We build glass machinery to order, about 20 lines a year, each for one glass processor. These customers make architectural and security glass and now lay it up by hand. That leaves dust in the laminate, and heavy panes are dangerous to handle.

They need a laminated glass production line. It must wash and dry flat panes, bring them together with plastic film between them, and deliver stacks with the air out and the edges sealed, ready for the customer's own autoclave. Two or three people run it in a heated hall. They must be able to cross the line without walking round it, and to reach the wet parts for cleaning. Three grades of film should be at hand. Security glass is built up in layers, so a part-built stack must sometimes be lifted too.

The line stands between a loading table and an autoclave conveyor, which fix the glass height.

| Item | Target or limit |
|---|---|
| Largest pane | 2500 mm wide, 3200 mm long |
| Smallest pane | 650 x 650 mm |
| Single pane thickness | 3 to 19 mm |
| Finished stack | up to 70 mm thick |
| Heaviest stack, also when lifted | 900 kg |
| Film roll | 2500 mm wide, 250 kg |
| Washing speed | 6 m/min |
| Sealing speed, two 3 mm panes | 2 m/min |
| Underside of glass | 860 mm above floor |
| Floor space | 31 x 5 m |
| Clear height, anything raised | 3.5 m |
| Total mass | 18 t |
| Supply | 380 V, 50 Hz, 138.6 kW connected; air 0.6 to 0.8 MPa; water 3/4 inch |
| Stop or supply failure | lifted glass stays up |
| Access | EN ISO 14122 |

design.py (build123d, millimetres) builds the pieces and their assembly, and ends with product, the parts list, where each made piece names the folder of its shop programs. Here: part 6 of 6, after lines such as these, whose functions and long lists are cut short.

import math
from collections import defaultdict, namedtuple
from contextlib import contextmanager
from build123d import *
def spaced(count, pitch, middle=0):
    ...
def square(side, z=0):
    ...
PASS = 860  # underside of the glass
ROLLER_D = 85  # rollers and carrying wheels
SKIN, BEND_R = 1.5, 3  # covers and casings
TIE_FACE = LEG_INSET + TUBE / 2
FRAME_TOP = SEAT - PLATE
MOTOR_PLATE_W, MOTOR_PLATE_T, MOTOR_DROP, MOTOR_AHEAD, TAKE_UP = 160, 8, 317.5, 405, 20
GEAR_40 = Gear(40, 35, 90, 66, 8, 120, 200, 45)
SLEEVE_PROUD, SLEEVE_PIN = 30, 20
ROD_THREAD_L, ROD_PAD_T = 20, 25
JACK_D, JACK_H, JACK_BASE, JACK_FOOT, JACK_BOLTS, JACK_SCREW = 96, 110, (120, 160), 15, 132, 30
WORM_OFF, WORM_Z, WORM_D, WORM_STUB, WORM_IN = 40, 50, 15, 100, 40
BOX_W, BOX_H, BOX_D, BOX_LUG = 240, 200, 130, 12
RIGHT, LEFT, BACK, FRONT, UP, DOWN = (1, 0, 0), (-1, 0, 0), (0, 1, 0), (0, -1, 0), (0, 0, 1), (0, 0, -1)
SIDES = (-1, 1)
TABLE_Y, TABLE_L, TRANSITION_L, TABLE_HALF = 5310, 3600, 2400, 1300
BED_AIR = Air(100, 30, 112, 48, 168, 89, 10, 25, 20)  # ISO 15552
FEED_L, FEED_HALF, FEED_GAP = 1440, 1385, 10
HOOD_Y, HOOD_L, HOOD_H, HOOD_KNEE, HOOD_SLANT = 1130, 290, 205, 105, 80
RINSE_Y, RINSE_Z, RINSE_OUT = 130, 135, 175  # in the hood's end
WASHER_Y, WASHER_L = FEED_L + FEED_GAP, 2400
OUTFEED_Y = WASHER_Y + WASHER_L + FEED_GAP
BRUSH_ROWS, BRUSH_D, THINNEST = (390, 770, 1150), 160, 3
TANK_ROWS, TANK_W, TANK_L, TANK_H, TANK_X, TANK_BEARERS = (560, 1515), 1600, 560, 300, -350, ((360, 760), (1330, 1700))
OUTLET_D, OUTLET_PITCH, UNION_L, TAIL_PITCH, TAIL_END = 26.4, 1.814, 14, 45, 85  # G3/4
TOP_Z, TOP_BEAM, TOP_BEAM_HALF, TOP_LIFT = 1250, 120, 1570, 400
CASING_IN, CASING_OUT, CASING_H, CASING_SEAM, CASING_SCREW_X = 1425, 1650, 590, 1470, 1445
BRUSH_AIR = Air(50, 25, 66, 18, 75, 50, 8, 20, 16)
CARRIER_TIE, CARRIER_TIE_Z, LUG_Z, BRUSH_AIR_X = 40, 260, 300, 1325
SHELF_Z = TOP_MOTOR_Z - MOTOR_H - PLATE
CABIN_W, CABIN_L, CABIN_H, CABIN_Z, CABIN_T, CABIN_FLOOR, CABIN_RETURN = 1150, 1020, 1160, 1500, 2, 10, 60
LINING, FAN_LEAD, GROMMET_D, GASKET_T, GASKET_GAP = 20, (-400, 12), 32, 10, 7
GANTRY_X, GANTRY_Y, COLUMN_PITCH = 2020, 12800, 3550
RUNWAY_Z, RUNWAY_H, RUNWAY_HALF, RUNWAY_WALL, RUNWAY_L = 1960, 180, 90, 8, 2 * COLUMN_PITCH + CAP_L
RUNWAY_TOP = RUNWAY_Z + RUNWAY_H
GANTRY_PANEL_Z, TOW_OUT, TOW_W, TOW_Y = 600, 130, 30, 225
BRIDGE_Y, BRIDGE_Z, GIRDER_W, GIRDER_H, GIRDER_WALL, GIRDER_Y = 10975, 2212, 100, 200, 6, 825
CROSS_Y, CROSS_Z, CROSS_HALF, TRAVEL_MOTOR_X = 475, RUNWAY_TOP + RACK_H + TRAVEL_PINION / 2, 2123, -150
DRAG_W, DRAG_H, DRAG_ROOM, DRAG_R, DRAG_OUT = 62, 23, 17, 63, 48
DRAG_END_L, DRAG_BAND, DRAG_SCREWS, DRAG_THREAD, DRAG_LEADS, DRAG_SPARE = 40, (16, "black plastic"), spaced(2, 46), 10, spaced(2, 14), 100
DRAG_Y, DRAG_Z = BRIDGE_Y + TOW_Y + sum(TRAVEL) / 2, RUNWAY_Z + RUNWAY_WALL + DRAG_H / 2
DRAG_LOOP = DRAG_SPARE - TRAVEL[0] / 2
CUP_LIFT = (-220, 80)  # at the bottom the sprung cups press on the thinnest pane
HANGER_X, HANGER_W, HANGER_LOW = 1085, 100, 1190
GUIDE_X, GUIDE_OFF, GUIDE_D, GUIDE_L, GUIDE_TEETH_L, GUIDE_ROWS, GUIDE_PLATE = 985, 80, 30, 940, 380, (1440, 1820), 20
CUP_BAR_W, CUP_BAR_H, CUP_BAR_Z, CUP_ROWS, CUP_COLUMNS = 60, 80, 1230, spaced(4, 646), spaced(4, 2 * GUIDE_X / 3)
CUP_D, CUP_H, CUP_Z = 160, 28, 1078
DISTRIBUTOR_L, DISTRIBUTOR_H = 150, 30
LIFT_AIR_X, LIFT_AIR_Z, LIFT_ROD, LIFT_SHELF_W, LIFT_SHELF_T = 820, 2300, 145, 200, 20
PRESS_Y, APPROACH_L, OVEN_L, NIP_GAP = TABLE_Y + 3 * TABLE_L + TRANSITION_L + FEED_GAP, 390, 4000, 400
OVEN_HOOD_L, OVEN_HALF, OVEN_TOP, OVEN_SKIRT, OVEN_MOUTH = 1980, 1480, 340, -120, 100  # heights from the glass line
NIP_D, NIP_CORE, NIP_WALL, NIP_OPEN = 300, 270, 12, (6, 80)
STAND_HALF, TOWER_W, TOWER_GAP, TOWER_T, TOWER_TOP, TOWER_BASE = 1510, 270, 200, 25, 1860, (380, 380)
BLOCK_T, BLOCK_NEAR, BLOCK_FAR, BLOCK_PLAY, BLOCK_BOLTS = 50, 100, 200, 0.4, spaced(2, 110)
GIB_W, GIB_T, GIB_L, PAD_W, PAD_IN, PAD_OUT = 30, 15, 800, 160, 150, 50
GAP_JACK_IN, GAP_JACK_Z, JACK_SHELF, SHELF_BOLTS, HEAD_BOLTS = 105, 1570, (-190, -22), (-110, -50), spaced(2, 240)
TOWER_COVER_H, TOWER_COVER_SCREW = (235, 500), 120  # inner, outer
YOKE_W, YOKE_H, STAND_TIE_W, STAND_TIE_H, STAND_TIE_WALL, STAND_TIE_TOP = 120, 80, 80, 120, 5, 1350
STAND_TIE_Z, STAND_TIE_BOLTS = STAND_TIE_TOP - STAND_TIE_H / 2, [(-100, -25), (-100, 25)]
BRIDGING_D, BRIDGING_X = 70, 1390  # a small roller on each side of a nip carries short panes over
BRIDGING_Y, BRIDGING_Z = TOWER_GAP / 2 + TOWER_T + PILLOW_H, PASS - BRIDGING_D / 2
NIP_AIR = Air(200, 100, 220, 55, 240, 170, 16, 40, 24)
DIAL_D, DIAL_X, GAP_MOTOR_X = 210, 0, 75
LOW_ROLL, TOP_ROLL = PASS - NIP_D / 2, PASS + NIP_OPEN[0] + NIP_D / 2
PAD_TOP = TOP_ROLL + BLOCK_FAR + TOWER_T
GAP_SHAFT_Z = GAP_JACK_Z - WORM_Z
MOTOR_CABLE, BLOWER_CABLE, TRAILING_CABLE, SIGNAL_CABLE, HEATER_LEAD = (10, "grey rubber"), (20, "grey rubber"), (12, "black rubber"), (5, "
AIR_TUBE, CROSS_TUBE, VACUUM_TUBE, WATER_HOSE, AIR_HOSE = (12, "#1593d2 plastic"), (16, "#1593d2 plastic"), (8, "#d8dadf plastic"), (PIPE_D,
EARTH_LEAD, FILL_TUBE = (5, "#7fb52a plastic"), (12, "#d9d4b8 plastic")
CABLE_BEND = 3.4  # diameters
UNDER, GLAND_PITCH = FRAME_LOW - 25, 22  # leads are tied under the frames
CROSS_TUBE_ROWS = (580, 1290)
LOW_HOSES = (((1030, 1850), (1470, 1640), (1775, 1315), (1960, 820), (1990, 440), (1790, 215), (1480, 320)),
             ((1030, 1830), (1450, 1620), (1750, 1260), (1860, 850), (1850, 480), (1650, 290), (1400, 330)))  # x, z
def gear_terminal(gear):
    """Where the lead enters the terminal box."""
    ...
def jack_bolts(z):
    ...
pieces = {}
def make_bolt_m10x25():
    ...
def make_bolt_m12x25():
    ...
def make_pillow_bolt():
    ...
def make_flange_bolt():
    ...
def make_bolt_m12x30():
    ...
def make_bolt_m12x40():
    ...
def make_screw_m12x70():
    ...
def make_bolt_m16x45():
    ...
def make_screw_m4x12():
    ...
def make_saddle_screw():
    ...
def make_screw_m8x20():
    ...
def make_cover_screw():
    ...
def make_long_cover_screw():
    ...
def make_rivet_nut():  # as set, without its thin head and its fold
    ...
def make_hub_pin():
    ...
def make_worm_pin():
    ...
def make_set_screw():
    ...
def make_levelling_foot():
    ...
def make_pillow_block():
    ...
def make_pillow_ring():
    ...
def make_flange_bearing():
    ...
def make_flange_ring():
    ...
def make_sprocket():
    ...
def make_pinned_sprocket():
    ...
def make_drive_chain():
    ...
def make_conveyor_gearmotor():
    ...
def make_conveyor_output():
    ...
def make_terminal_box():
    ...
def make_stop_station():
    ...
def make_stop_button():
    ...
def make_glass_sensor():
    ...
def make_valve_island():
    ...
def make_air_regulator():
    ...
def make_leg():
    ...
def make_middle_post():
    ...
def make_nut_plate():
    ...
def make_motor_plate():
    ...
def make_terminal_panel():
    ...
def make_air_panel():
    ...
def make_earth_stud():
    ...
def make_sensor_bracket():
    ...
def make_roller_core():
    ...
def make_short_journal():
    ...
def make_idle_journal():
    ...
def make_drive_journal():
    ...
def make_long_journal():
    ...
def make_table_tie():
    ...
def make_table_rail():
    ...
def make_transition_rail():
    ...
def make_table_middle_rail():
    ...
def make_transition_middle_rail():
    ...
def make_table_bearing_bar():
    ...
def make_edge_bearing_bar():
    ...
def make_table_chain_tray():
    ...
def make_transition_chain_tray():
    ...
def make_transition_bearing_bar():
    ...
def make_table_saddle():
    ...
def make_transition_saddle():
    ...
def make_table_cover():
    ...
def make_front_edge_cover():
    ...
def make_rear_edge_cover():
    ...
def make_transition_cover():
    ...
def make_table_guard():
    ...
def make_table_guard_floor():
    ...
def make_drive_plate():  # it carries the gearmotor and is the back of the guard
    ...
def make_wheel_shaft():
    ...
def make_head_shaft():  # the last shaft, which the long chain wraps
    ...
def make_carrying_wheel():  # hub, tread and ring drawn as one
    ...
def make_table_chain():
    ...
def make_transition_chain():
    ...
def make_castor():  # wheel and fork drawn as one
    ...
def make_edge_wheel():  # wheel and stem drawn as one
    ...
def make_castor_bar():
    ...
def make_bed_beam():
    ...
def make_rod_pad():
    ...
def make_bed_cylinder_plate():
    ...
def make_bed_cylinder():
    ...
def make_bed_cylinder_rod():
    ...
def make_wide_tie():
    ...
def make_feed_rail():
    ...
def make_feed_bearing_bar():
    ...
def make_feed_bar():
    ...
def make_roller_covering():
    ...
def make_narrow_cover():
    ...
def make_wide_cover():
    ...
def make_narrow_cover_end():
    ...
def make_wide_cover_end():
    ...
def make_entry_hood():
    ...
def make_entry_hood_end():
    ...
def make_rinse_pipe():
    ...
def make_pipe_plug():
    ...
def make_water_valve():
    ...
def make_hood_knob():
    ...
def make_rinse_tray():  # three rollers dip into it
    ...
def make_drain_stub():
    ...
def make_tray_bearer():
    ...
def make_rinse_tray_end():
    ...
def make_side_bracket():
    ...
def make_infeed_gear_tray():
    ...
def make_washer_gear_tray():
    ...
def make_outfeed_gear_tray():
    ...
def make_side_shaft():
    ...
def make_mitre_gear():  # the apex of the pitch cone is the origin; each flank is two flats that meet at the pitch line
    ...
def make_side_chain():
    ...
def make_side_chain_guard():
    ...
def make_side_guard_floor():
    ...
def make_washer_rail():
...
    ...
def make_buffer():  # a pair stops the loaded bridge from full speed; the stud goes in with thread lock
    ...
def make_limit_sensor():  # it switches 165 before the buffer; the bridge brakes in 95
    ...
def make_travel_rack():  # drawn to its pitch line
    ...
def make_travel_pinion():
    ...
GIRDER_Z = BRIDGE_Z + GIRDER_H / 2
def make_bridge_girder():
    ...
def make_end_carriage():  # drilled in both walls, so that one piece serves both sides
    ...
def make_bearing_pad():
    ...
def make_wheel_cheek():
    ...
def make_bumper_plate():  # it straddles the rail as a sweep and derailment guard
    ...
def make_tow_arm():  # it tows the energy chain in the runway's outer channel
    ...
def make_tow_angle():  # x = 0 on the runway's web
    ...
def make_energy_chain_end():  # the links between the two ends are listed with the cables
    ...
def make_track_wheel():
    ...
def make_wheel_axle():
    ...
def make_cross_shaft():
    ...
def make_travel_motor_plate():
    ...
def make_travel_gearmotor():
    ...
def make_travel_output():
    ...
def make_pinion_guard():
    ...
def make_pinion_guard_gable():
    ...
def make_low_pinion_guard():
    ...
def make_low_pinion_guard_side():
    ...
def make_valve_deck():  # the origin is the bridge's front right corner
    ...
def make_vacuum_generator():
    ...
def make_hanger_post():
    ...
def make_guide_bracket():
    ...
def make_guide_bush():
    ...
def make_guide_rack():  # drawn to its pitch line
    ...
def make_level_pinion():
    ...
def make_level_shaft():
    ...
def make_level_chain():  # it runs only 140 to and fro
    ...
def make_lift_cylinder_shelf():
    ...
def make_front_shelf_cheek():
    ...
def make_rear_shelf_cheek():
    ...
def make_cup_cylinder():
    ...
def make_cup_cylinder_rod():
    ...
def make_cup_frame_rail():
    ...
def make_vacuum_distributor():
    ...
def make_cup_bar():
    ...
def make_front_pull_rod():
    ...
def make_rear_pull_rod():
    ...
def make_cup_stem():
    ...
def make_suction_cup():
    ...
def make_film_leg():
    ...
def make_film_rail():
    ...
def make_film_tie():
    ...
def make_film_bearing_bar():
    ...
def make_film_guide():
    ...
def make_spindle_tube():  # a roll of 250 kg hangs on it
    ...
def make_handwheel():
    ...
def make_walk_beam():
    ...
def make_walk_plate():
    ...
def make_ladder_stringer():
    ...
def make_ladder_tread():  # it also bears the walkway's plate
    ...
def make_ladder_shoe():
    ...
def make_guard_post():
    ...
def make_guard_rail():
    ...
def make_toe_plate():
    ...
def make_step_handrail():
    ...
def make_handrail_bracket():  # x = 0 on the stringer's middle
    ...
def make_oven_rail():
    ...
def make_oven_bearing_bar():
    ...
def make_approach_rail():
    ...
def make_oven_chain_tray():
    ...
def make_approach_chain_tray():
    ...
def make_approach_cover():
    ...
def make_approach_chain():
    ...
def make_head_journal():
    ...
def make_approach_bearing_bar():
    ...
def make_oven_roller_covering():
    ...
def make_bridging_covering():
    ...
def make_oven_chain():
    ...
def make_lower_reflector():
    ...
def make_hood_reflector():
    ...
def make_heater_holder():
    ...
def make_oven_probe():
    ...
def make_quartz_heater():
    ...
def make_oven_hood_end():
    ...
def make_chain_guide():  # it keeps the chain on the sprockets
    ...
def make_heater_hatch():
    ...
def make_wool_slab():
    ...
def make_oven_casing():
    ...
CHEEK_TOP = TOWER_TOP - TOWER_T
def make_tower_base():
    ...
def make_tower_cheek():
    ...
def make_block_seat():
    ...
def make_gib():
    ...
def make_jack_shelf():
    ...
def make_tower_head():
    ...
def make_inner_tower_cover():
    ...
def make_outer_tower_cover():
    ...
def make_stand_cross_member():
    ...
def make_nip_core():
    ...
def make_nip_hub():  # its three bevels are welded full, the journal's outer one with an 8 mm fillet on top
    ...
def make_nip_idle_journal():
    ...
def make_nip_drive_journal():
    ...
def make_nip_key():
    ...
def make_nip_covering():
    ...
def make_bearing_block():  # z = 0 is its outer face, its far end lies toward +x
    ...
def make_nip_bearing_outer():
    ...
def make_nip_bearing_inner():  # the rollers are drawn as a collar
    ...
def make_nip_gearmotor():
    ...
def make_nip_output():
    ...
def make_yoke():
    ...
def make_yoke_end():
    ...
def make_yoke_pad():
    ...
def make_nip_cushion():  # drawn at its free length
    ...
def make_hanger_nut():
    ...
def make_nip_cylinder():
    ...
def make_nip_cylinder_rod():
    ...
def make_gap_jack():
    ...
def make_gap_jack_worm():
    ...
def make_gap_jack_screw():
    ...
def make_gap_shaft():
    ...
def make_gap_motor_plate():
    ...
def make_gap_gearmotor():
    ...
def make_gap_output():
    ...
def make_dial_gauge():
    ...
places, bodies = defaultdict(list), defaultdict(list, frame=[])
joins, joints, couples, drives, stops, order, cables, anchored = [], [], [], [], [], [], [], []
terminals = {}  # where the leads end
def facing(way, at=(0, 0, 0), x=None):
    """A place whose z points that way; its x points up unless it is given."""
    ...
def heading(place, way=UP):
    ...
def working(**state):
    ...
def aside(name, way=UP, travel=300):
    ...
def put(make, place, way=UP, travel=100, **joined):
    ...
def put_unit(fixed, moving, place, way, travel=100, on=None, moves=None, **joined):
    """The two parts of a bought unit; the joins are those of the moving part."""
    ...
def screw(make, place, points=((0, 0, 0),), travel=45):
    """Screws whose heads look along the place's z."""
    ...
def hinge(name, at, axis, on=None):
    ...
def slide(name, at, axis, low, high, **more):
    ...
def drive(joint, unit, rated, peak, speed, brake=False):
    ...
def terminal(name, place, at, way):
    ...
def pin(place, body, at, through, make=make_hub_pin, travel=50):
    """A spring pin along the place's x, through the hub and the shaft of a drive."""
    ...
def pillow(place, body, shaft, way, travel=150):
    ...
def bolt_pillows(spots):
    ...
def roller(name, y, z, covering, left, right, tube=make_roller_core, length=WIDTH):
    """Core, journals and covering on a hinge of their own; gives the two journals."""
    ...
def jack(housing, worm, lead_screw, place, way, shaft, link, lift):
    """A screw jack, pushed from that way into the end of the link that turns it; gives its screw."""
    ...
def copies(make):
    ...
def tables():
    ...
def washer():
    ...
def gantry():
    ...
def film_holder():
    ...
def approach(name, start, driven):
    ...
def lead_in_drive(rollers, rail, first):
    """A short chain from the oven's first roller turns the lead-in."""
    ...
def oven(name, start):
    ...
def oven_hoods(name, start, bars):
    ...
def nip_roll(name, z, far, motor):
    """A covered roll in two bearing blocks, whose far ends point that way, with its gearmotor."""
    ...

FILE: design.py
def nip_stand(name, y):
    with working(origin=Pos(0, y, 0)), aside(name, BACK, 200):
        towers = [facing(UP, (s * STAND_HALF, 0, 0), (s, 0, 0)) for s in SIDES]
        seat_z = LOW_ROLL - BLOCK_FAR
        for s, tower in zip(SIDES, towers):
            anchored.append(put(make_tower_base, tower))
            cheeks = []
            for e in SIDES:
                with aside(f"{name} cheek {s} {e}"):
                    cheeks.append(put(make_tower_cheek, tower * Pos(0, e * (TOWER_GAP + TOWER_T) / 2, 0), weld=anchored[-1]))
                    put(make_gib, tower * Pos(-(BLOCK_T + GIB_W + BLOCK_PLAY) / 2, e * (TOWER_GAP - GIB_T) / 2, seat_z + 20), (0, -e * s, 0), weld=cheeks[-1])
            put(make_block_seat, tower * Pos(0, 0, seat_z), (s, 0, 0), 300, weld=cheeks)
        with aside(name + " lower roll", UP, 1500):
            nip_roll(name + " lower roll", LOW_ROLL, DOWN, FRONT)
        for tower in towers:
            screw(make_bolt_m16x45, tower * facing(DOWN, (0, 0, seat_z - TOWER_T)), [(0, v) for v in BLOCK_BOLTS], 50)
        gap = slide(name + " gap", (0, 0, TOP_ROLL), UP, 0, NIP_OPEN[1] - NIP_OPEN[0])
        with working(body=gap), aside(name + " upper roll", UP, 1200):
            nip_roll(name + " upper roll", TOP_ROLL, UP, UP)
            with aside(name + " yoke"):
                yoke = put(make_yoke, Pos(0, 0, PAD_TOP - TOWER_T / 2))
                for s, tower in zip(SIDES, towers):
                    put(make_yoke_pad, tower * Pos(0, 0, PAD_TOP), weld=put(make_yoke_end, tower * Pos(-PAD_IN, 0, PAD_TOP - TOWER_T / 2), (s, 0, 0), weld=yoke))
            for tower in towers:
                screw(make_bolt_m16x45, tower * Pos(0, 0, PAD_TOP), [(0, v) for v in BLOCK_BOLTS], 50)
                put(make_nip_cushion, tower * Pos(-GAP_JACK_IN, 0, PAD_TOP))
        for e, side in zip(SIDES, ("front", "rear")):
            body, seats = f"{name} {side} bridging roller", [facing((0, e, 0), (s * BRIDGING_X, e * BRIDGING_Y, BRIDGING_Z), RIGHT) for s in SIDES]
            with aside(body, (0, e, 0), 200):
                for s, seat, end in zip(SIDES, seats, roller(body, e * BRIDGING_Y, BRIDGING_Z, make_bridging_covering, make_idle_journal, make_idle_journal)):
                    pillow(seat, body, end, (s, 0, 0))
            bolt_pillows(seats)
        tie_y = -TOWER_GAP / 2 - TOWER_T - STAND_TIE_W / 2
        with aside(name + " cross member"):
            tie = put(make_stand_cross_member, Pos(0, tie_y, STAND_TIE_Z))
            put(make_rod_pad, Pos(DIAL_X, tie_y, STAND_TIE_TOP) * Rot(0, 0, 90), weld=tie)
        screw(make_bolt_m12x25, facing(FRONT, (0, tie_y + STAND_TIE_W / 2 - STAND_TIE_WALL, STAND_TIE_Z), RIGHT), [(s * (STAND_HALF + x), z) for s in SIDES for x, z in STAND_TIE_BOLTS], 120)
        shaft = hinge(name + " gap shaft", (0, WORM_OFF, GAP_SHAFT_Z), RIGHT)
        seat = facing(RIGHT, (GAP_MOTOR_X, WORM_OFF, GAP_SHAFT_Z), BACK)
        with aside(shaft, UP, 700):
            link = put(make_gap_shaft, facing(RIGHT, (0, WORM_OFF, GAP_SHAFT_Z)), body=shaft)
            unit = put_unit(make_gap_gearmotor, make_gap_output, seat, LEFT, 1600, moves=shaft)
            drive(gap, unit, 50000, 75000, 0.9, brake=True)
            pin(seat, shaft, SLEEVE_PIN, [unit[1], link])
            terminal(gap, seat, gear_terminal(GEAR_40), DOWN)
            put(make_gap_motor_plate, seat, RIGHT, 1500, weld=tie)
            screw(make_screw_m8x20, seat, square(GEAR_40.bolts, MOTOR_PLATE_T))
            for s, tower in zip(SIDES, towers):
                foot_up = facing(DOWN, (s * (STAND_HALF - GAP_JACK_IN), 0, GAP_JACK_Z), BACK)
                jack(make_gap_jack, make_gap_jack_worm, make_gap_jack_screw, foot_up, (s, 0, 0), shaft, link, gap)
                put(make_jack_shelf, tower * Pos(0, 0, GAP_JACK_Z))
                screw(make_bolt_m12x30, foot_up, jack_bolts(JACK_FOOT))
        put(make_dial_gauge, Pos(DIAL_X, tie_y, STAND_TIE_TOP + ROD_PAD_T))
        terminal(name + " cylinder gauge", Pos(DIAL_X, tie_y, STAND_TIE_TOP + ROD_PAD_T), (0, -14, 30), FRONT)
        for s, tower in zip(SIDES, towers):
            put(make_hanger_nut, tower * facing(DOWN, (-GAP_JACK_IN, 0, PAD_TOP - TOWER_T)), [(0, 0, -60), (-s * 100, 0, 0), (0, 400, 0)], body=gap)
            for e in SIDES:
                screw(make_bolt_m12x40, tower * facing((0, e, 0), (0, e * (TOWER_GAP / 2 + TOWER_T), GAP_JACK_Z + TOWER_T / 2), RIGHT), [(x, 0) for x in SHELF_BOLTS])
            head = tower * Pos(0, 0, TOWER_TOP)
            with aside(f"{name} cylinder {s}", UP, 700):
                put(make_tower_head, head)
                put_unit(make_nip_cylinder, make_nip_cylinder_rod, head * facing(DOWN), UP, 700, moves=gap)
                screw(make_bolt_m16x45, head * facing(DOWN), square(NIP_AIR.bolts, TOWER_T), 50)
            screw(make_bolt_m12x40, head, [(x, v) for x in HEAD_BOLTS for v in spaced(2, TOWER_GAP + TOWER_T)])
            for k, z in enumerate((NIP_AIR.cap_l / 2, NIP_AIR.length - NIP_AIR.cap_l / 2)):
                terminal(f"{name} cylinder {s} {k}", Pos(s * STAND_HALF, 0, TOWER_TOP), (0, -NIP_AIR.cap / 2, z), FRONT)
            for e, cover in zip(SIDES, (make_inner_tower_cover, make_outer_tower_cover)):
                place = tower * facing((e, 0, 0), (e * TOWER_W / 2, 0, CHEEK_TOP - TOWER_COVER_SCREW))
                put(cover, place, FRONT if e > 0 else heading(place), 400)
                screw(make_cover_screw, place, [(0, v, SKIN) for v in spaced(2, TOWER_GAP + TOWER_T)])

STAGES = (("preheating oven", "first nip"), ("main oven", "second nip"))


def press():
    lead_in = approach("lead-in", PRESS_Y, driven=True)
    y = PRESS_Y + APPROACH_L
    for heating, nip in STAGES:
        bars = oven(heating, y)
        if heating == STAGES[0][0]:
            lead_in_drive(*lead_in, heating + " roller 1")
        oven_hoods(heating, y, bars)
        nip_stand(nip, y + OVEN_L + NIP_GAP / 2)
        y += OVEN_L + NIP_GAP
    approach("run-out", y, driven=False)  # the nip pushes the laminate out over it


# --- Cables and hoses


def port(name, off=(0, 0, 0)):
    body, at, way = terminals[name]
    return body, Vector(at) + off, Vector(way).normalized()


def gland(unit, k, top=False):
    """The kth gland of a unit's terminal box, counted from its middle."""
    return port(unit + " box", (0, k * GLAND_PITCH, top * BOX_H))[1]


def outlet(unit, k):
    """The kth push-in outlet under a unit's valve island, counted from its middle."""
    return port(unit + " valves", (0, k * GLAND_PITCH, -45))[1]


def tied(kind, body, start, *moves):
    """A run that is tied down on one body. Each move names the coordinates that change; the corners are rounded."""
    corners = [Vector(start)]
    for move in moves:
        corners.append(Vector([move.get(axis, v) for axis, v in zip("xyz", corners[-1])]))
    ways = [(b - a).normalized() for a, b in zip(corners, corners[1:])]
    bends = [(p + way * (s * CABLE_BEND * kind[0]), way) for p, before, after in zip(corners[1:], ways, ways[1:]) for s, way in zip(SIDES, (before, after))]
    return [(body, p, way) for p, way in [(corners[0], ways[0]), *bends, (corners[-1], ways[-1])]]


def to(**coordinates):
    return coordinates


def into(end, low=UNDER):
    """The moves under the frame, to the left and up into a gland."""
    return to(z=low), to(x=end.X), to(y=end.Y), to(z=end.Z)


def lay(kind, *runs):
    """Between two runs it hangs free."""
    cables.append({"d": kind[0], "finish": kind[1], "through": [[body, [round(v, 2) for v in p], [round(v, 3) for v in way]] for run in runs for body, p, way in run]})


def lead(kind, name, *moves):
    lay(kind, tied(kind, *port(name)[:2], *moves))


def wire_unit(unit, rear=None):
    """Gearmotor, glass sensor, stop button, earth and air supply of a unit."""
    lead(EARTH_LEAD, unit + " earth", to(x=gland(unit, 0).X + 25), to(z=gland(unit, 0).Z))
    if unit + " regulator" in terminals:  # the works' air comes along the floor
        at = port(unit + " regulator", (0, -65, 0))[1]
        lay(AIR_TUBE, tied(AIR_TUBE, "frame", at, to(y=at.Y - 50), to(x=at.X - 130), to(z=AIR_TUBE[0] / 2), to(y=at.Y - 400)))
    if unit + " valves" in terminals:
        at, end = port(unit + " regulator", (0, 65, 0))[1], port(unit + " valves", (0, 70, 0))[1]
        lay(AIR_TUBE, tied(AIR_TUBE, "frame", at, to(y=at.Y + 50), to(z=end.Z), to(y=end.Y)))
        at = port(unit + " valves", (0, -70, 0))[1]
        lay(SIGNAL_CABLE, tied(SIGNAL_CABLE, "frame", at, to(y=at.Y - 50), *into(gland(unit, 2) - (40, 0, 0), UNDER + 12)))
    lead(SIGNAL_CABLE, unit + " stop", to(z=gland(unit, 0, top=True).Z))
    if unit + " sensor" in terminals:
        lead(SIGNAL_CABLE, unit + " sensor", *into(gland(unit, 4), UNDER - 12))
    if unit + " right sensor" in terminals:
        lead(SIGNAL_CABLE, unit + " right sensor", *into(gland(unit, 3), UNDER - 24))
    if unit in terminals:
        lead(MOTOR_CABLE, unit, to(x=port(unit)[1].X - 60), to(y=rear - TIE_FACE - 8), *into(gland(unit, 5)))


def wire_washer():
    wire_unit("washer")
    lead(MOTOR_CABLE, "washer rollers", to(y=OUTFEED_Y + 680), *into(gland("washer", 5)))
    for k, (name, y) in enumerate((("lift motor", 2200), ("lower brushes", 890))):
        lead(MOTOR_CABLE, name, to(y=WASHER_Y + y), *into(gland("washer", k - 5), UNDER - 12 * k))
    for k in range(len(TANK_ROWS)):
        at = port(f"pump lead {k}")[1]
        lead(MOTOR_CABLE, f"pump lead {k}", to(x=at.X - 260, y=at.Y + 260), *into(gland("washer", k - 3), UNDER - 24 - 12 * k))
    behind, beside = WASHER_Y + WASHER_L + 15, -CASING_OUT - 30

    def from_top(kind, k, *runs, valve=None):  # along the rear beam, then in a loop that gives the top its lift
        *before, (start, *moves) = runs
        end, x = gland("washer", k), beside - 25 * k
        last = (to(x=end.X), to(z=end.Z)) if valve is None else (to(y=valve.Y), to(x=valve.X), to(z=valve.Z))
        lay(kind, *before, tied(kind, "washer top", start, *moves, to(y=behind), to(z=TOP_Z - 85 - 15 * k), to(x=x), to(z=TOP_Z - 500)),
            tied(kind, "frame", (x, end.Y + 500, 420), to(z=600), to(y=end.Y), to(z=UNDER - 30), *last))

    for k, name in enumerate(("hard brushes", "soft brushes")):
        body, at, way = port(name)
        from_top(MOTOR_CABLE, k, tied(MOTOR_CABLE, body, at, to(y=at.Y + 70), to(z=SHELF_Z + 40)), ((at.X + 12 * k, at.Y + 260, TOP_Z + 6),))
    from_top(BLOWER_CABLE, 3, (port("blower")[1], to(x=FAN_LEAD[0]), to(z=CABIN_Z - 100)))
    from_top(EARTH_LEAD, 2.5, (port("washer top earth")[1], to(z=TOP_Z + 35)))
    inner, z, over = BRUSH_AIR_X - BRUSH_AIR.cap / 2, TOP_Z + BRUSH_AIR.cap_l / 2, TOP_Z + 60  # air under the pistons lifts the brushes; their weight lowers them
    rows = [WASHER_Y + y for y in BRUSH_ROWS]
    for s in SIDES:
        lay(AIR_TUBE, tied(AIR_TUBE, "washer top", (s * BRUSH_AIR_X, rows[0] + BRUSH_AIR.cap / 2, z), to(y=rows[1] - BRUSH_AIR.cap / 2)))
    for k, (y, across, e) in enumerate(zip(rows[1:], CROSS_TUBE_ROWS, SIDES)):  # across the lids, from the left cylinders to the right ones
        end = y + e * BRUSH_AIR.cap / 2
        lay(CROSS_TUBE, tied(CROSS_TUBE, "washer top", (-inner - 15, end, z), to(y=WASHER_Y + across, z=over), to(x=inner + 15), to(y=end, z=z)))
        from_top(AIR_TUBE, 3 * k - 1, ((BRUSH_AIR_X + BRUSH_AIR.cap / 2, y, z), to(x=CASING_IN - 8 - 15 * k)), valve=outlet("washer", 2 * k - 1))
    for k, pump in enumerate((0, 0, 1)):  # the first tank washes, the second rinses
        _, middle, way = port(f"pump {pump}", (0, (-TAIL_PITCH, TAIL_PITCH, 0)[k], 0))
        at, other = [middle + (0, y, 0) for y in spaced(2, TAIL_PITCH)]
        _, low, _ = port(f"lower spray {k}")
        top, high, _ = port(f"upper spray {k}")
        lay(WATER_HOSE, [("frame", at, way), ("frame", Vector(-1440, (at.Y + low.Y) / 2, 600), (low - at).normalized()), ("frame", low, RIGHT)])
        loop = [("frame", other, way), ("frame", Vector(-1440, other.Y, 400), DOWN), ("frame", Vector(-1525, (other.Y + high.Y) / 2, 220), Vector(-170, high.Y - other.Y, 0).normalized())]
        lay(WATER_HOSE, loop, tied(WATER_HOSE, top, (-1610, high.Y, 720), to(z=high.Z), to(x=high.X)))  # the loop gives the top its lift
    lay(WATER_HOSE, [port("fresh water")], tied(WATER_HOSE, "frame", (beside + 20, HOOD_Y + RINSE_Y, FRAME_TOP - 100), to(z=WATER_HOSE[0] / 2), to(y=WASHER_Y + TANK_ROWS[1])))
    floor = to(z=WATER_HOSE[0] / 2)
    lead(WATER_HOSE, "standpipe", to(z=590), to(y=WASHER_Y + 200), floor, to(x=-FEED_HALF))  # overflows run to the floor drain
    for k in range(len(TANK_ROWS)):
        lead(FILL_TUBE, f"float valve {k}", to(z=port(f"float valve {k}")[1].Z + 45), to(x=beside + 20), to(z=WATER_HOSE[0]))  # teed off the fresh water
        lead(WATER_HOSE, f"overflow {k}", to(x=-FEED_HALF - 60), floor, to(x=-FEED_HALF + 200))
    for k, path in enumerate(LOW_HOSES):
        top, start, _ = port(f"spigot {2 * k}")
        end = port(f"upper knife {k + 1}")[1]
        lay(AIR_HOSE, [(top, start, RIGHT), (top, end + (50, -20, 290), (0.9, 0.2, -0.3)), (top, end + (220, 0, 120), DOWN), (top, end, LEFT)])
        start, end = port(f"spigot {2 * k + 1}")[1], port(f"lower knife {k + 1}")[1]
        points = [start, *[Vector(x, start.Y + (end.Y - start.Y) * min(1, (n + 1) / 3), z) for n, (x, z) in enumerate(path)], end]
        ways = [RIGHT, *[(b - a).normalized() for a, b in zip(points, points[2:])], LEFT]
        lay(AIR_HOSE, [(top if p.Z > PASS else "frame", p, way) for p, way in zip(points, ways)])


def wire_tables():
    for k, unit in enumerate(("buffer table", "positioning table", "lay-up table", "transition")):
        wire_unit(unit, TABLE_Y + k * TABLE_L + (TRANSITION_L if unit == "transition" else TABLE_L))
    for n, name in enumerate(name for name in terminals if name.startswith("bed cylinder")):
        lead(AIR_TUBE, name, to(y=port(name)[1].Y - 320 - 15 * n), *into(outlet("positioning table", n - 1.5), UNDER - 14 * n))


def wire_gantry():
    wire_unit("gantry")
    bridge, girder_top, trough = "gantry travel", BRIDGE_Z + GIRDER_H, RUNWAY_Z + RUNWAY_WALL + 18
    for e in SIDES:
        end = gland("gantry", 5 * e, top=True)
        lead(SIGNAL_CABLE, f"limit {e}", to(y=port(f"limit {e}")[1].Y + e * 25), to(z=RUNWAY_TOP + 40), to(x=-GANTRY_X - RUNWAY_HALF - 5), to(z=RUNWAY_Z - 25), to(y=end.Y), to(z=end.Z))
    behind = BRIDGE_Y - GIRDER_Y + GIRDER_W / 2 + 12
    loop = ((DRAG_END_L, 0, BACK), (DRAG_LOOP, 0, BACK), (DRAG_LOOP + DRAG_R, DRAG_R, UP), (DRAG_LOOP, 2 * DRAG_R, FRONT))

    def rolling(x):
        return [("frame", (x, DRAG_Y + y, DRAG_Z + z), way) for y, z, way in loop]

    for x in [x - GANTRY_X - DRAG_OUT for x in DRAG_SCREWS]:  # the energy chain's two bands of links
        lay(DRAG_BAND, rolling(x), [(bridge, (x, BRIDGE_Y + TOW_Y + DRAG_END_L, DRAG_Z + 2 * DRAG_R), FRONT)])
    for k, (kind, name) in enumerate(((TRAILING_CABLE, "bridge box"), (AIR_TUBE, "valves"))):  # they run in the energy chain
        x, out, end = DRAG_LEADS[k] - GANTRY_X - DRAG_OUT, -GANTRY_X - TOW_OUT - 60, port(name)[1]
        first = (port("gantry regulator", (0, 65, 0))[1], to(y=GANTRY_Y + 190), to(z=1450), to(y=GANTRY_Y - 66)) if k else (gland("gantry", 3, top=True),)
        last = (to(x=end.X - 200), to(z=end.Z), to(x=end.X)) if k else (to(x=end.X - 480), to(z=girder_top + 30), to(y=end.Y + 60), to(x=end.X), to(y=end.Y))
        lay(kind, tied(kind, "frame", *first, to(z=trough), to(x=x), to(y=DRAG_Y - 70)), rolling(x),
            tied(kind, bridge, (x, BRIDGE_Y + TOW_Y, DRAG_Z + 2 * DRAG_R), to(y=BRIDGE_Y + TOW_Y - 60 - 18 * k), to(x=out), to(z=BRIDGE_Z - 10), to(x=-GANTRY_X + 62 + 14 * k), to(y=behind + 14 * k, z=GIRDER_Z), *last))
    end = port("bridge box", (60, 0, 0))[1]
    lead(MOTOR_CABLE, "travel motor", to(x=TRAVEL_MOTOR_X - 260), to(y=BRIDGE_Y + GIRDER_Y - GIRDER_W / 2 - 8), to(z=girder_top + 30), to(x=end.X), to(y=end.Y))
    for k, name in enumerate(("valves", "vacuum")):
        at, face = port(name)[1], port("bridge box")[1]
        start, moves = ((at + (140, 0, 0), [to(x=face.X - BOX_W / 2)]), ((at.X + 170, at.Y - 65, girder_top + 30), [to(y=face.Y)]))[k]
        lay(SIGNAL_CABLE, tied(SIGNAL_CABLE, bridge, start, *moves))
        lay(AIR_TUBE, [port(f"front cup cylinder {k}"), (bridge, port("valves", (28 + 42 * k, -60, 70))[1], DOWN)])
        end, along = port("valves", (28 + 42 * k, 45, 0))[1], BRIDGE_Y + GIRDER_Y + GIRDER_W / 2 + 7
        lead(AIR_TUBE, f"rear cup cylinder {k}", to(x=200 - LIFT_AIR_X), to(y=along, z=GIRDER_Z + 14 * k), to(x=GANTRY_X - 200 - 14 * k), to(z=end.Z),
             to(y=BRIDGE_Y - 340 + 14 * k), to(x=end.X), to(y=end.Y))
    at, end = port("valves", (112, 40, 70))[1], port("vacuum", (100, -40, 0))[1]
    lay(AIR_TUBE, tied(AIR_TUBE, bridge, at, to(z=end.Z), to(x=end.X), to(y=end.Y)))  # it feeds the ejector
    top = CUP_BAR_Z + CUP_BAR_H
    lay(AIR_TUBE, tied(AIR_TUBE, *port("vacuum")[:2], to(x=HANGER_X + 240), to(z=top + 300)), [("cup lift", Vector(GUIDE_X + CUP_BAR_W / 2, BRIDGE_Y, top + DISTRIBUTOR_H / 2), LEFT)])
    for k, y in enumerate(spaced(len(CUP_ROWS) * len(CUP_COLUMNS), 9, BRIDGE_Y)):
        at, x = port(f"cup {k}")[1], GUIDE_X - 140 - 9 * (k % 4)
        lead(VACUUM_TUBE, f"cup {k}", to(y=at.Y + 34), *[to(x=at.X - 70)] * (abs(at.X) == GUIDE_X), to(z=top + DISTRIBUTOR_H / 2), to(x=x), to(y=y), to(x=GUIDE_X - CUP_BAR_W / 2))


def wire_press():
    for k, (unit, nip) in enumerate(STAGES):
        rear = PRESS_Y + APPROACH_L + OVEN_L + k * (OVEN_L + NIP_GAP)
        wire_unit(unit, rear)
        heaters = sorted((name for name in terminals if name.startswith(unit) and "heater" in name), key=lambda name: port(name)[1].Y)
        for name, n in zip(heaters, spaced(len(heaters), 1)):
            end = gland(unit, n / 3, top=True)
            lead(EARTH_LEAD if name.endswith("earth") else HEATER_LEAD, name, to(x=-FEED_HALF - 70), to(z=end.Z + 58 - 2.5 * abs(n)), to(y=end.Y), to(z=end.Z))
        before, beside = rear - 2 * TIE_FACE, STAND_HALF + TOWER_W / 2 + 25
        lead(MOTOR_CABLE, nip + " lower roll", to(x=beside + 240), to(z=LOW_ROLL - 240), to(x=beside), to(y=before), *into(gland(unit, 4), UNDER - 14))
        gap, at, way = port(nip + " upper roll")
        lay(MOTOR_CABLE, tied(MOTOR_CABLE, gap, at, to(x=beside + 240), to(y=at.Y - 140), to(x=at.X - 60)),
            tied(MOTOR_CABLE, "frame", (OVEN_HALF + 15, before, PASS), *into(gland(unit, 3), UNDER - 28)))
        tie_y = rear + NIP_GAP / 2 - TOWER_GAP / 2 - TOWER_T - STAND_TIE_W / 2

        def down_the_tower(n, end):
            return to(x=-beside + 50 - 14 * n), to(y=before - 150), *into(end, UNDER - 42 - 14 * n)

        lead(MOTOR_CABLE, nip + " gap", to(x=port(nip + " gap")[1].X - 60), to(y=tie_y), to(z=STAND_TIE_TOP + 6), *down_the_tower(0, gland(unit, 0)))
        for n, name in enumerate(name for name in terminals if name.startswith(nip + " cylinder")):
            lead(AIR_TUBE, name, to(y=tie_y - STAND_TIE_W / 2 - 21 + 14 * (n % 2)), to(z=STAND_TIE_TOP - 15 - 14 * (n // 2)), *down_the_tower(n + 1, outlet(unit, n - 2)))


if __name__ == "__main__":
    washer()
    tables()
    gantry()
    film_holder()
    press()
    wire_washer()
    wire_tables()
    wire_gantry()
    wire_press()
    assembly = Compound(children=[
        *copies(make_bolt_m10x25),  # Bolt M10x25
        *copies(make_bolt_m12x25),  # Bolt M12x25
        *copies(make_pillow_bolt),  # Pillow bolt
        *copies(make_flange_bolt),  # Flange bolt
        *copies(make_bolt_m12x30),  # Bolt M12x30
        *copies(make_bolt_m12x40),  # Bolt M12x40
        *copies(make_screw_m12x70),  # Screw M12x70
        *copies(make_bolt_m16x45),  # Bolt M16x45
        *copies(make_screw_m4x12),  # Screw M4x12
        *copies(make_saddle_screw),  # Saddle screw
        *copies(make_screw_m8x20),  # Screw M8x20
        *copies(make_cover_screw),  # Cover screw
        *copies(make_long_cover_screw),  # Long cover screw
        *copies(make_rivet_nut),  # Rivet nut
        *copies(make_hub_pin),  # Hub pin
        *copies(make_worm_pin),  # Worm pin
        *copies(make_set_screw),  # Set screw
        *copies(make_levelling_foot),  # Levelling foot
        *copies(make_pillow_block),  # Pillow block
        *copies(make_pillow_ring),  # Pillow ring
        *copies(make_flange_bearing),  # Flange bearing
        *copies(make_flange_ring),  # Flange ring
        *copies(make_sprocket),  # Sprocket
        *copies(make_pinned_sprocket),  # Pinned sprocket
        *copies(make_drive_chain),  # Drive chain
        *copies(make_conveyor_gearmotor),  # Conveyor gearmotor
        *copies(make_conveyor_output),  # Conveyor output
        *copies(make_terminal_box),  # Terminal box
        *copies(make_stop_station),  # Stop station
        *copies(make_stop_button),  # Stop button
        *copies(make_glass_sensor),  # Glass sensor
        *copies(make_valve_island),  # Valve island
        *copies(make_air_regulator),  # Air regulator
        *copies(make_leg),  # Leg
        *copies(make_middle_post),  # Middle post
        *copies(make_nut_plate),  # Nut plate
        *copies(make_motor_plate),  # Motor plate
        *copies(make_terminal_panel),  # Terminal panel
        *copies(make_air_panel),  # Air panel
        *copies(make_earth_stud),  # Earth stud
        *copies(make_sensor_bracket),  # Sensor bracket
        *copies(make_roller_core),  # Roller core
        *copies(make_short_journal),  # Short journal
        *copies(make_idle_journal),  # Idle journal
        *copies(make_drive_journal),  # Drive journal
        *copies(make_long_journal),  # Long journal
        *copies(make_table_tie),  # Table tie

        *copies(make_table_rail),  # Table rail
        *copies(make_transition_rail),  # Transition rail
        *copies(make_table_middle_rail),  # Table middle rail
        *copies(make_transition_middle_rail),  # Transition middle rail
        *copies(make_table_bearing_bar),  # Table bearing bar
        *copies(make_edge_bearing_bar),  # Edge bearing bar
        *copies(make_table_chain_tray),  # Table chain tray
        *copies(make_transition_chain_tray),  # Transition chain tray
        *copies(make_transition_bearing_bar),  # Transition bearing bar
        *copies(make_table_saddle),  # Table saddle
        *copies(make_transition_saddle),  # Transition saddle
        *copies(make_table_cover),  # Table cover
        *copies(make_front_edge_cover),  # Front edge cover
        *copies(make_rear_edge_cover),  # Rear edge cover
        *copies(make_transition_cover),  # Transition cover
        *copies(make_table_guard),  # Table guard
        *copies(make_table_guard_floor),  # Table guard floor
        *copies(make_drive_plate),  # Drive plate
        *copies(make_wheel_shaft),  # Wheel shaft
        *copies(make_head_shaft),  # Head shaft
        *copies(make_carrying_wheel),  # Carrying wheel
        *copies(make_table_chain),  # Table chain
        *copies(make_transition_chain),  # Transition chain
        *copies(make_castor),  # Castor
        *copies(make_edge_wheel),  # Edge wheel
        *copies(make_castor_bar),  # Castor bar
        *copies(make_bed_beam),  # Bed beam
        *copies(make_rod_pad),  # Rod pad
        *copies(make_bed_cylinder_plate),  # Bed cylinder plate
        *copies(make_bed_cylinder),  # Bed cylinder
        *copies(make_bed_cylinder_rod),  # Bed cylinder rod
        *copies(make_wide_tie),  # Wide tie
        *copies(make_feed_rail),  # Feed rail
        *copies(make_feed_bearing_bar),  # Feed bearing bar
        *copies(make_feed_bar),  # Feed bar
        *copies(make_roller_covering),  # Roller covering
        *copies(make_narrow_cover),  # Narrow cover
        *copies(make_wide_cover),  # Wide cover
        *copies(make_narrow_cover_end),  # Narrow cover end
        *copies(make_wide_cover_end),  # Wide cover end
        *copies(make_entry_hood),  # Entry hood
        *copies(make_entry_hood_end),  # Entry hood end
        *copies(make_rinse_pipe),  # Rinse pipe
        *copies(make_pipe_plug),  # Pipe plug
        *copies(make_water_valve),  # Water valve
        *copies(make_hood_knob),  # Hood knob
        *copies(make_rinse_tray),  # Rinse tray
        *copies(make_drain_stub),  # Drain stub
        *copies(make_tray_bearer),  # Tray bearer
        *copies(make_rinse_tray_end),  # Rinse tray end
        *copies(make_side_bracket),  # Side bracket
        *copies(make_infeed_gear_tray),  # Infeed gear tray
        *copies(make_washer_gear_tray),  # Washer gear tray
        *copies(make_outfeed_gear_tray),  # Outfeed gear tray
        *copies(make_side_shaft),  # Side shaft
        *copies(make_mitre_gear),  # Mitre gear
        *copies(make_side_chain),  # Side chain
        *copies(make_side_chain_guard),  # Side chain guard
        *copies(make_side_guard_floor),  # Side guard floor
        *copies(make_washer_rail),  # Washer rail
        *copies(make_lower_belt_guard),  # Lower belt guard
        *copies(make_washer_bearing_bar),  # Washer bearing bar
        *copies(make_left_wet_wall),  # Left wet wall
        *copies(make_right_wet_wall),  # Right wet wall
        *copies(make_catch_pan),  # Catch pan
        *copies(make_spray_pipe),  # Spray pipe
        *copies(make_knife_back),  # Knife back
        *copies(make_knife_nose),  # Knife nose
        *copies(make_knife_riser),  # Knife riser
        *copies(make_knife_elbow),  # Knife elbow
        *copies(make_hard_brush),  # Hard brush
        *copies(make_soft_brush),  # Soft brush
        *copies(make_brush_pulley),  # Brush pulley
        *copies(make_motor_pulley),  # Motor pulley
        *copies(make_lower_belt),  # Lower belt
        *copies(make_third_brush_belt),  # Third brush belt
        *copies(make_hard_brush_belt),  # Hard brush belt
        *copies(make_soft_brush_belt),  # Soft brush belt
        *copies(make_brush_motor),  # Brush motor
        *copies(make_brush_motor_shaft),  # Brush motor shaft
        *copies(make_lower_motor_plate),  # Lower motor plate
        *copies(make_tank_shell),  # Tank shell
        *copies(make_tank_end),  # Tank end
        *copies(make_tank_outlet_end),  # Tank outlet end
        *copies(make_pump_plate),  # Pump plate
        *copies(make_float_valve),  # Float valve
        *copies(make_wash_manifold),  # Wash manifold
        *copies(make_rinse_manifold),  # Rinse manifold
        *copies(make_pump),  # Pump
        *copies(make_lift_column),  # Lift column
        *copies(make_lift_column_web),  # Lift column web
        *copies(make_lift_column_sole),  # Lift column sole
        *copies(make_lift_column_cap),  # Lift column cap
        *copies(make_lift_jack),  # Lift jack
        *copies(make_lift_jack_worm),  # Lift jack worm
        *copies(make_lift_jack_screw),  # Lift jack screw
        *copies(make_lift_shaft),  # Lift shaft
        *copies(make_lift_gearmotor),  # Lift gearmotor
        *copies(make_lift_output),  # Lift output
        *copies(make_lift_chain),  # Lift chain
        *copies(make_lift_cross_chain),  # Lift cross chain
        *copies(make_top_end_beam),  # Top end beam
        *copies(make_top_middle_beam),  # Top middle beam
        *copies(make_left_side_plate),  # Left side plate
        *copies(make_right_side_plate),  # Right side plate
        *copies(make_left_deck),  # Left deck
        *copies(make_right_deck),  # Right deck
        *copies(make_apron),  # Apron
        *copies(make_hard_brush_slider),  # Hard brush slider
        *copies(make_hard_motor_slider),  # Hard motor slider
        *copies(make_soft_brush_slider),  # Soft brush slider
        *copies(make_soft_motor_slider),  # Soft motor slider
        *copies(make_carrier_tie),  # Carrier tie
        *copies(make_slider_lug),  # Slider lug
        *copies(make_motor_shelf),  # Motor shelf
        *copies(make_brush_cylinder),  # Brush cylinder
        *copies(make_brush_cylinder_rod),  # Brush cylinder rod
        *copies(make_wet_lid),  # Wet lid
        *copies(make_dry_lid),  # Dry lid
        *copies(make_duct_deck),  # Duct deck
        *copies(make_lid_handle),  # Lid handle
        *copies(make_left_front_casing),  # Left front casing
        *copies(make_right_front_casing),  # Right front casing
        *copies(make_rear_casing),  # Rear casing
        *copies(make_right_casing_end),  # Right casing end
        *copies(make_left_casing_end),  # Left casing end
        *copies(make_belt_guard_band),  # Belt guard band
        *copies(make_belt_guard_face),  # Belt guard face
        *copies(make_belt_guard_back),  # Belt guard back
        *copies(make_belt_guard_post),  # Belt guard post
        *copies(make_stand_leg),  # Stand leg
        *copies(make_stand_prop),  # Stand prop
        *copies(make_stand_tie),  # Stand tie
        *copies(make_stand_rail),  # Stand rail
        *copies(make_cabin_floor),  # Cabin floor
        *copies(make_grommet),  # Grommet
        *copies(make_cabin_wall),  # Cabin wall
        *copies(make_cabin_outlet_side),  # Cabin outlet side
        *copies(make_cabin_inlet_side),  # Cabin inlet side
        *copies(make_cabin_roof),  # Cabin roof
        *copies(make_eye_plate),  # Eye plate
        *copies(make_eye_bolt),  # Eye bolt
        *copies(make_sound_lining),  # Sound lining
        *copies(make_outlet_gasket),  # Outlet gasket
        *copies(make_manifold),  # Manifold
        *copies(make_manifold_end),  # Manifold end
        *copies(make_hose_spigot),  # Hose spigot
        *copies(make_filter_stile),  # Filter stile
        *copies(make_filter_rail),  # Filter rail
        *copies(make_air_filter),  # Air filter
        *copies(make_louvre_panel),  # Louvre panel
        *copies(make_fan_mount),  # Fan mount
        *copies(make_blower),  # Blower
        *copies(make_impeller),  # Impeller
        *copies(make_floor_plate),  # Floor plate
        *copies(make_column_stilt),  # Column stilt
        *copies(make_column_sole),  # Column sole
        *copies(make_gantry_column),  # Gantry column
        *copies(make_column_cap),  # Column cap
        *copies(make_column_gusset),  # Column gusset
        *copies(make_left_hand_channel),  # Left hand channel
        *copies(make_right_hand_channel),  # Right hand channel
        *copies(make_left_hand_rack_channel),  # Left hand rack channel
        *copies(make_right_hand_rack_channel),  # Right hand rack channel
        *copies(make_runway_end_plate),  # Runway end plate
        *copies(make_end_tie),  # End tie
        *copies(make_track_rail),  # Track rail
        *copies(make_narrow_rail),  # Narrow rail
        *copies(make_stop_post),  # Stop post
        *copies(make_buffer),  # Buffer
        *copies(make_limit_sensor),  # Limit sensor
        *copies(make_travel_rack),  # Travel rack
        *copies(make_travel_pinion),  # Travel pinion
        *copies(make_bridge_girder),  # Bridge girder
        *copies(make_end_carriage),  # End carriage
        *copies(make_bearing_pad),  # Bearing pad
        *copies(make_wheel_cheek),  # Wheel cheek
        *copies(make_bumper_plate),  # Bumper plate
        *copies(make_tow_arm),  # Tow arm
        *copies(make_tow_angle),  # Tow angle
        *copies(make_energy_chain_end),  # Energy chain end
        *copies(make_track_wheel),  # Track wheel
        *copies(make_wheel_axle),  # Wheel axle
        *copies(make_cross_shaft),  # Cross shaft
        *copies(make_travel_motor_plate),  # Travel motor plate
        *copies(make_travel_gearmotor),  # Travel gearmotor
        *copies(make_travel_output),  # Travel output
        *copies(make_pinion_guard),  # Pinion guard
        *copies(make_pinion_guard_gable),  # Pinion guard gable
        *copies(make_low_pinion_guard),  # Low pinion guard
        *copies(make_low_pinion_guard_side),  # Low pinion guard side
        *copies(make_valve_deck),  # Valve deck
        *copies(make_vacuum_generator),  # Vacuum generator
        *copies(make_hanger_post),  # Hanger post
        *copies(make_guide_bracket),  # Guide bracket
        *copies(make_guide_bush),  # Guide bush
        *copies(make_guide_rack),  # Guide rack
        *copies(make_level_pinion),  # Level pinion
        *copies(make_level_shaft),  # Level shaft
        *copies(make_level_chain),  # Level chain
        *copies(make_lift_cylinder_shelf),  # Lift cylinder shelf
        *copies(make_front_shelf_cheek),  # Front shelf cheek
        *copies(make_rear_shelf_cheek),  # Rear shelf cheek
        *copies(make_cup_cylinder),  # Cup cylinder
        *copies(make_cup_cylinder_rod),  # Cup cylinder rod
        *copies(make_cup_frame_rail),  # Cup frame rail
        *copies(make_vacuum_distributor),  # Vacuum distributor
        *copies(make_cup_bar),  # Cup bar
        *copies(make_front_pull_rod),  # Front pull rod
        *copies(make_rear_pull_rod),  # Rear pull rod
        *copies(make_cup_stem),  # Cup stem
        *copies(make_suction_cup),  # Suction cup
        *copies(make_film_leg),  # Film leg
        *copies(make_film_rail),  # Film rail
        *copies(make_film_tie),  # Film tie
        *copies(make_film_bearing_bar),  # Film bearing bar
        *copies(make_film_guide),  # Film guide
        *copies(make_spindle_tube),  # Spindle tube
        *copies(make_handwheel),  # Handwheel
        *copies(make_walk_beam),  # Walk beam
        *copies(make_walk_plate),  # Walk plate
        *copies(make_ladder_stringer),  # Ladder stringer
        *copies(make_ladder_tread),  # Ladder tread
        *copies(make_ladder_shoe),  # Ladder shoe
        *copies(make_guard_post),  # Guard post
        *copies(make_guard_rail),  # Guard rail
        *copies(make_toe_plate),  # Toe plate
        *copies(make_step_handrail),  # Step handrail
        *copies(make_handrail_bracket),  # Handrail bracket
        *copies(make_oven_rail),  # Oven rail
        *copies(make_oven_bearing_bar),  # Oven bearing bar
        *copies(make_approach_rail),  # Approach rail
        *copies(make_oven_chain_tray),  # Oven chain tray
        *copies(make_approach_chain_tray),  # Approach chain tray
        *copies(make_approach_cover),  # Approach cover
        *copies(make_approach_chain),  # Approach chain
        *copies(make_head_journal),  # Head journal
        *copies(make_approach_bearing_bar),  # Approach bearing bar
        *copies(make_oven_roller_covering),  # Oven roller covering
        *copies(make_bridging_covering),  # Bridging covering
        *copies(make_oven_chain),  # Oven chain
        *copies(make_lower_reflector),  # Lower reflector
        *copies(make_hood_reflector),  # Hood reflector
        *copies(make_heater_holder),  # Heater holder
        *copies(make_oven_probe),  # Oven probe
        *copies(make_quartz_heater),  # Quartz heater
        *copies(make_oven_hood_end),  # Oven hood end
        *copies(make_chain_guide),  # Chain guide
        *copies(make_heater_hatch),  # Heater hatch
        *copies(make_wool_slab),  # Wool slab
        *copies(make_oven_casing),  # Oven casing
        *copies(make_tower_base),  # Tower base
        *copies(make_tower_cheek),  # Tower cheek
        *copies(make_block_seat),  # Block seat
        *copies(make_gib),  # Gib
        *copies(make_jack_shelf),  # Jack shelf
        *copies(make_tower_head),  # Tower head
        *copies(make_inner_tower_cover),  # Inner tower cover
        *copies(make_outer_tower_cover),  # Outer tower cover
        *copies(make_stand_cross_member),  # Stand cross member
        *copies(make_nip_core),  # Nip core
        *copies(make_nip_hub),  # Nip hub
        *copies(make_nip_idle_journal),  # Nip idle journal
        *copies(make_nip_drive_journal),  # Nip drive journal
        *copies(make_nip_key),  # Nip key
        *copies(make_nip_covering),  # Nip covering
        *copies(make_bearing_block),  # Bearing block
        *copies(make_nip_bearing_outer),  # Nip bearing outer
        *copies(make_nip_bearing_inner),  # Nip bearing inner
        *copies(make_nip_gearmotor),  # Nip gearmotor
        *copies(make_nip_output),  # Nip output
        *copies(make_yoke),  # Yoke
        *copies(make_yoke_end),  # Yoke end
        *copies(make_yoke_pad),  # Yoke pad
        *copies(make_nip_cushion),  # Nip cushion
        *copies(make_hanger_nut),  # Hanger nut
        *copies(make_nip_cylinder),  # Nip cylinder
        *copies(make_nip_cylinder_rod),  # Nip cylinder rod
        *copies(make_gap_jack),  # Gap jack
        *copies(make_gap_jack_worm),  # Gap jack worm
        *copies(make_gap_jack_screw),  # Gap jack screw
        *copies(make_gap_shaft),  # Gap shaft
        *copies(make_gap_motor_plate),  # Gap motor plate
        *copies(make_gap_gearmotor),  # Gap gearmotor
        *copies(make_gap_output),  # Gap output
        *copies(make_dial_gauge),  # Dial gauge
    ])
    conveying = {name: 360 for name in ("washer rollers", "buffer table", "positioning table", "lay-up table", "transition", "preheating oven", "main oven")}
    pressing = {f"{nip} {roll} roll": 360 * ROLLER_D / NIP_D for _, nip in STAGES for roll in ("lower", "upper")}
    washing = {name: 2160 for name in ("lower brushes", "hard brushes", "soft brushes", "blower")}

    def running(turns):
        washed = {name: min(turns, 4) * angle for name, angle in washing.items()}
        return {**washed, **{name: turns * angle for name, angle in {**conveying, **pressing}.items()}}

    product = {
        "name": "Flat laminated glass line 2500 with suction gantry",
        "yearly": 20,
        "pieces": pieces,
        "bodies": bodies,
        "joins": joins,  # welds: MAG fillets on frames and plate, TIG on stainless steel and thin sheet, 309L filler between the two
        "joints": joints,
        "stops": stops,
        "couples": couples,
        "drives": drives,
        "tools": [{"on": "Cup bar-2", "at": [0, BRIDGE_Y, CUP_Z], "payload_kg": 900}],
        # The control cabinets stand apart and are left out: every lead ends at a gland of its unit's terminal box.
        # Rails: 380 V 50 Hz three-phase with earth, 250 A isolator; 24 V DC 10 A from the cabinets' supply; air at 0.6 to 0.8 MPa; water 3/4 inch.
        # In the cabinets each motor has its protective breaker, each heater bank its fuses, and the washer a residual current breaker.
        # Washer box: roller motor 3.7 A (inverter), three brush motors 5 A, two pumps 1.9 A (contactors), blower 35 A (soft starter, 4 x 10 mm2),
        #   lift motor 2.7 A (reversing contactors) with encoder and limit switch (counter and inputs), glass sensor, brush valves (PLC).
        #   Brushes, pumps and blower are locked out while the top is raised.
        # Table and transition boxes: gearmotor 3.7 A (inverter), glass sensors (PLC inputs); on the positioning table the caster bed's valve (PLC output).
        # Gantry box: two limit sensors (PLC inputs), and the trailing cable to the bridge box for the travel motor 2.7 A (inverter), its brake
        #   (relay output) and encoder (counter), the valve island (PLC outputs) and the vacuum switch (PLC input); a trailing hose for the valves.
        # Oven boxes: 24 heaters of 5.3 A (thyristors, 73 A a phase), four thermocouples (regulators) with cut-outs (heater contactor), roller motor 3.7 A and
        #   two nip motors 1.5 A (inverters), gap motor 1.1 A (reversing contactors) with encoder (counter), the nip's valve (PLC outputs).
        # Ports B are regulated down: 0.1 MPa lowers the cups, so that they can't jack the bridge off its rails; 0.15 MPa raises a nip's roll on its cushions.
        # Motor cables are 4 x 1.5 mm2, with screened pairs where there is an encoder or brake; heater leads have two silicone cores.
        # Each frame with a box, the washer's top and each heater bank has an earth stud and lead; the bridge is earthed through its trailing cable.
        # The eight stop buttons lie in series on both channels of a safety relay, which cuts all drives and the heat and raises the nips' rolls
        #   by their float; the vacuum stays.
        # Hose clips, push-in fittings, tees, glands, cable ties and the plugs in the ends of guard rails and handrails are not drawn
        "cables": cables,
        "order": order,  # a frame is welded and painted whole before parts go on; some brackets are listed with the part they carry
        "show": [
            {"move": {**running(1), "caster bed": BED_AIR.stroke, "cup lift": CUP_LIFT[0] + BED_AIR.stroke}, "seconds": 1},
            {"move": {**running(2), "caster bed": 0, "cup lift": CUP_LIFT[1], "soft brush lift": BRUSH_AIR.stroke}, "seconds": 0.7},
            {"move": {**running(4), "gantry travel": TABLE_L, "first nip gap": 50, "second nip gap": 50}, "seconds": 1.5},
            {"move": {**running(5), "cup lift": CUP_LIFT[0], "washer top": TOP_LIFT, "hard brush lift": BRUSH_AIR.stroke}, "seconds": 0.9},
            {"move": {**running(6), "cup lift": 0, "hard brush lift": 0, "soft brush lift": 0}, "seconds": 0.6},
            {"move": {**running(8), "gantry travel": 0, "washer top": 0, "first nip gap": 0, "second nip gap": 0}, "seconds": 1.5},
        ],
        "stands": False,
        "mounted": anchored,  # columns, towers and ladders are anchored; the levelling feet only stand on the same floor
        "carries": [{"on": [f"Cup stem-{k + 1}" for k in range(len(CUP_ROWS) * len(CUP_COLUMNS))], "newtons": 8830}],
        "spec": {"size": [None, 28100, None], "grams": 15_300_000, "volts": 380, "watts": 138600},
    }
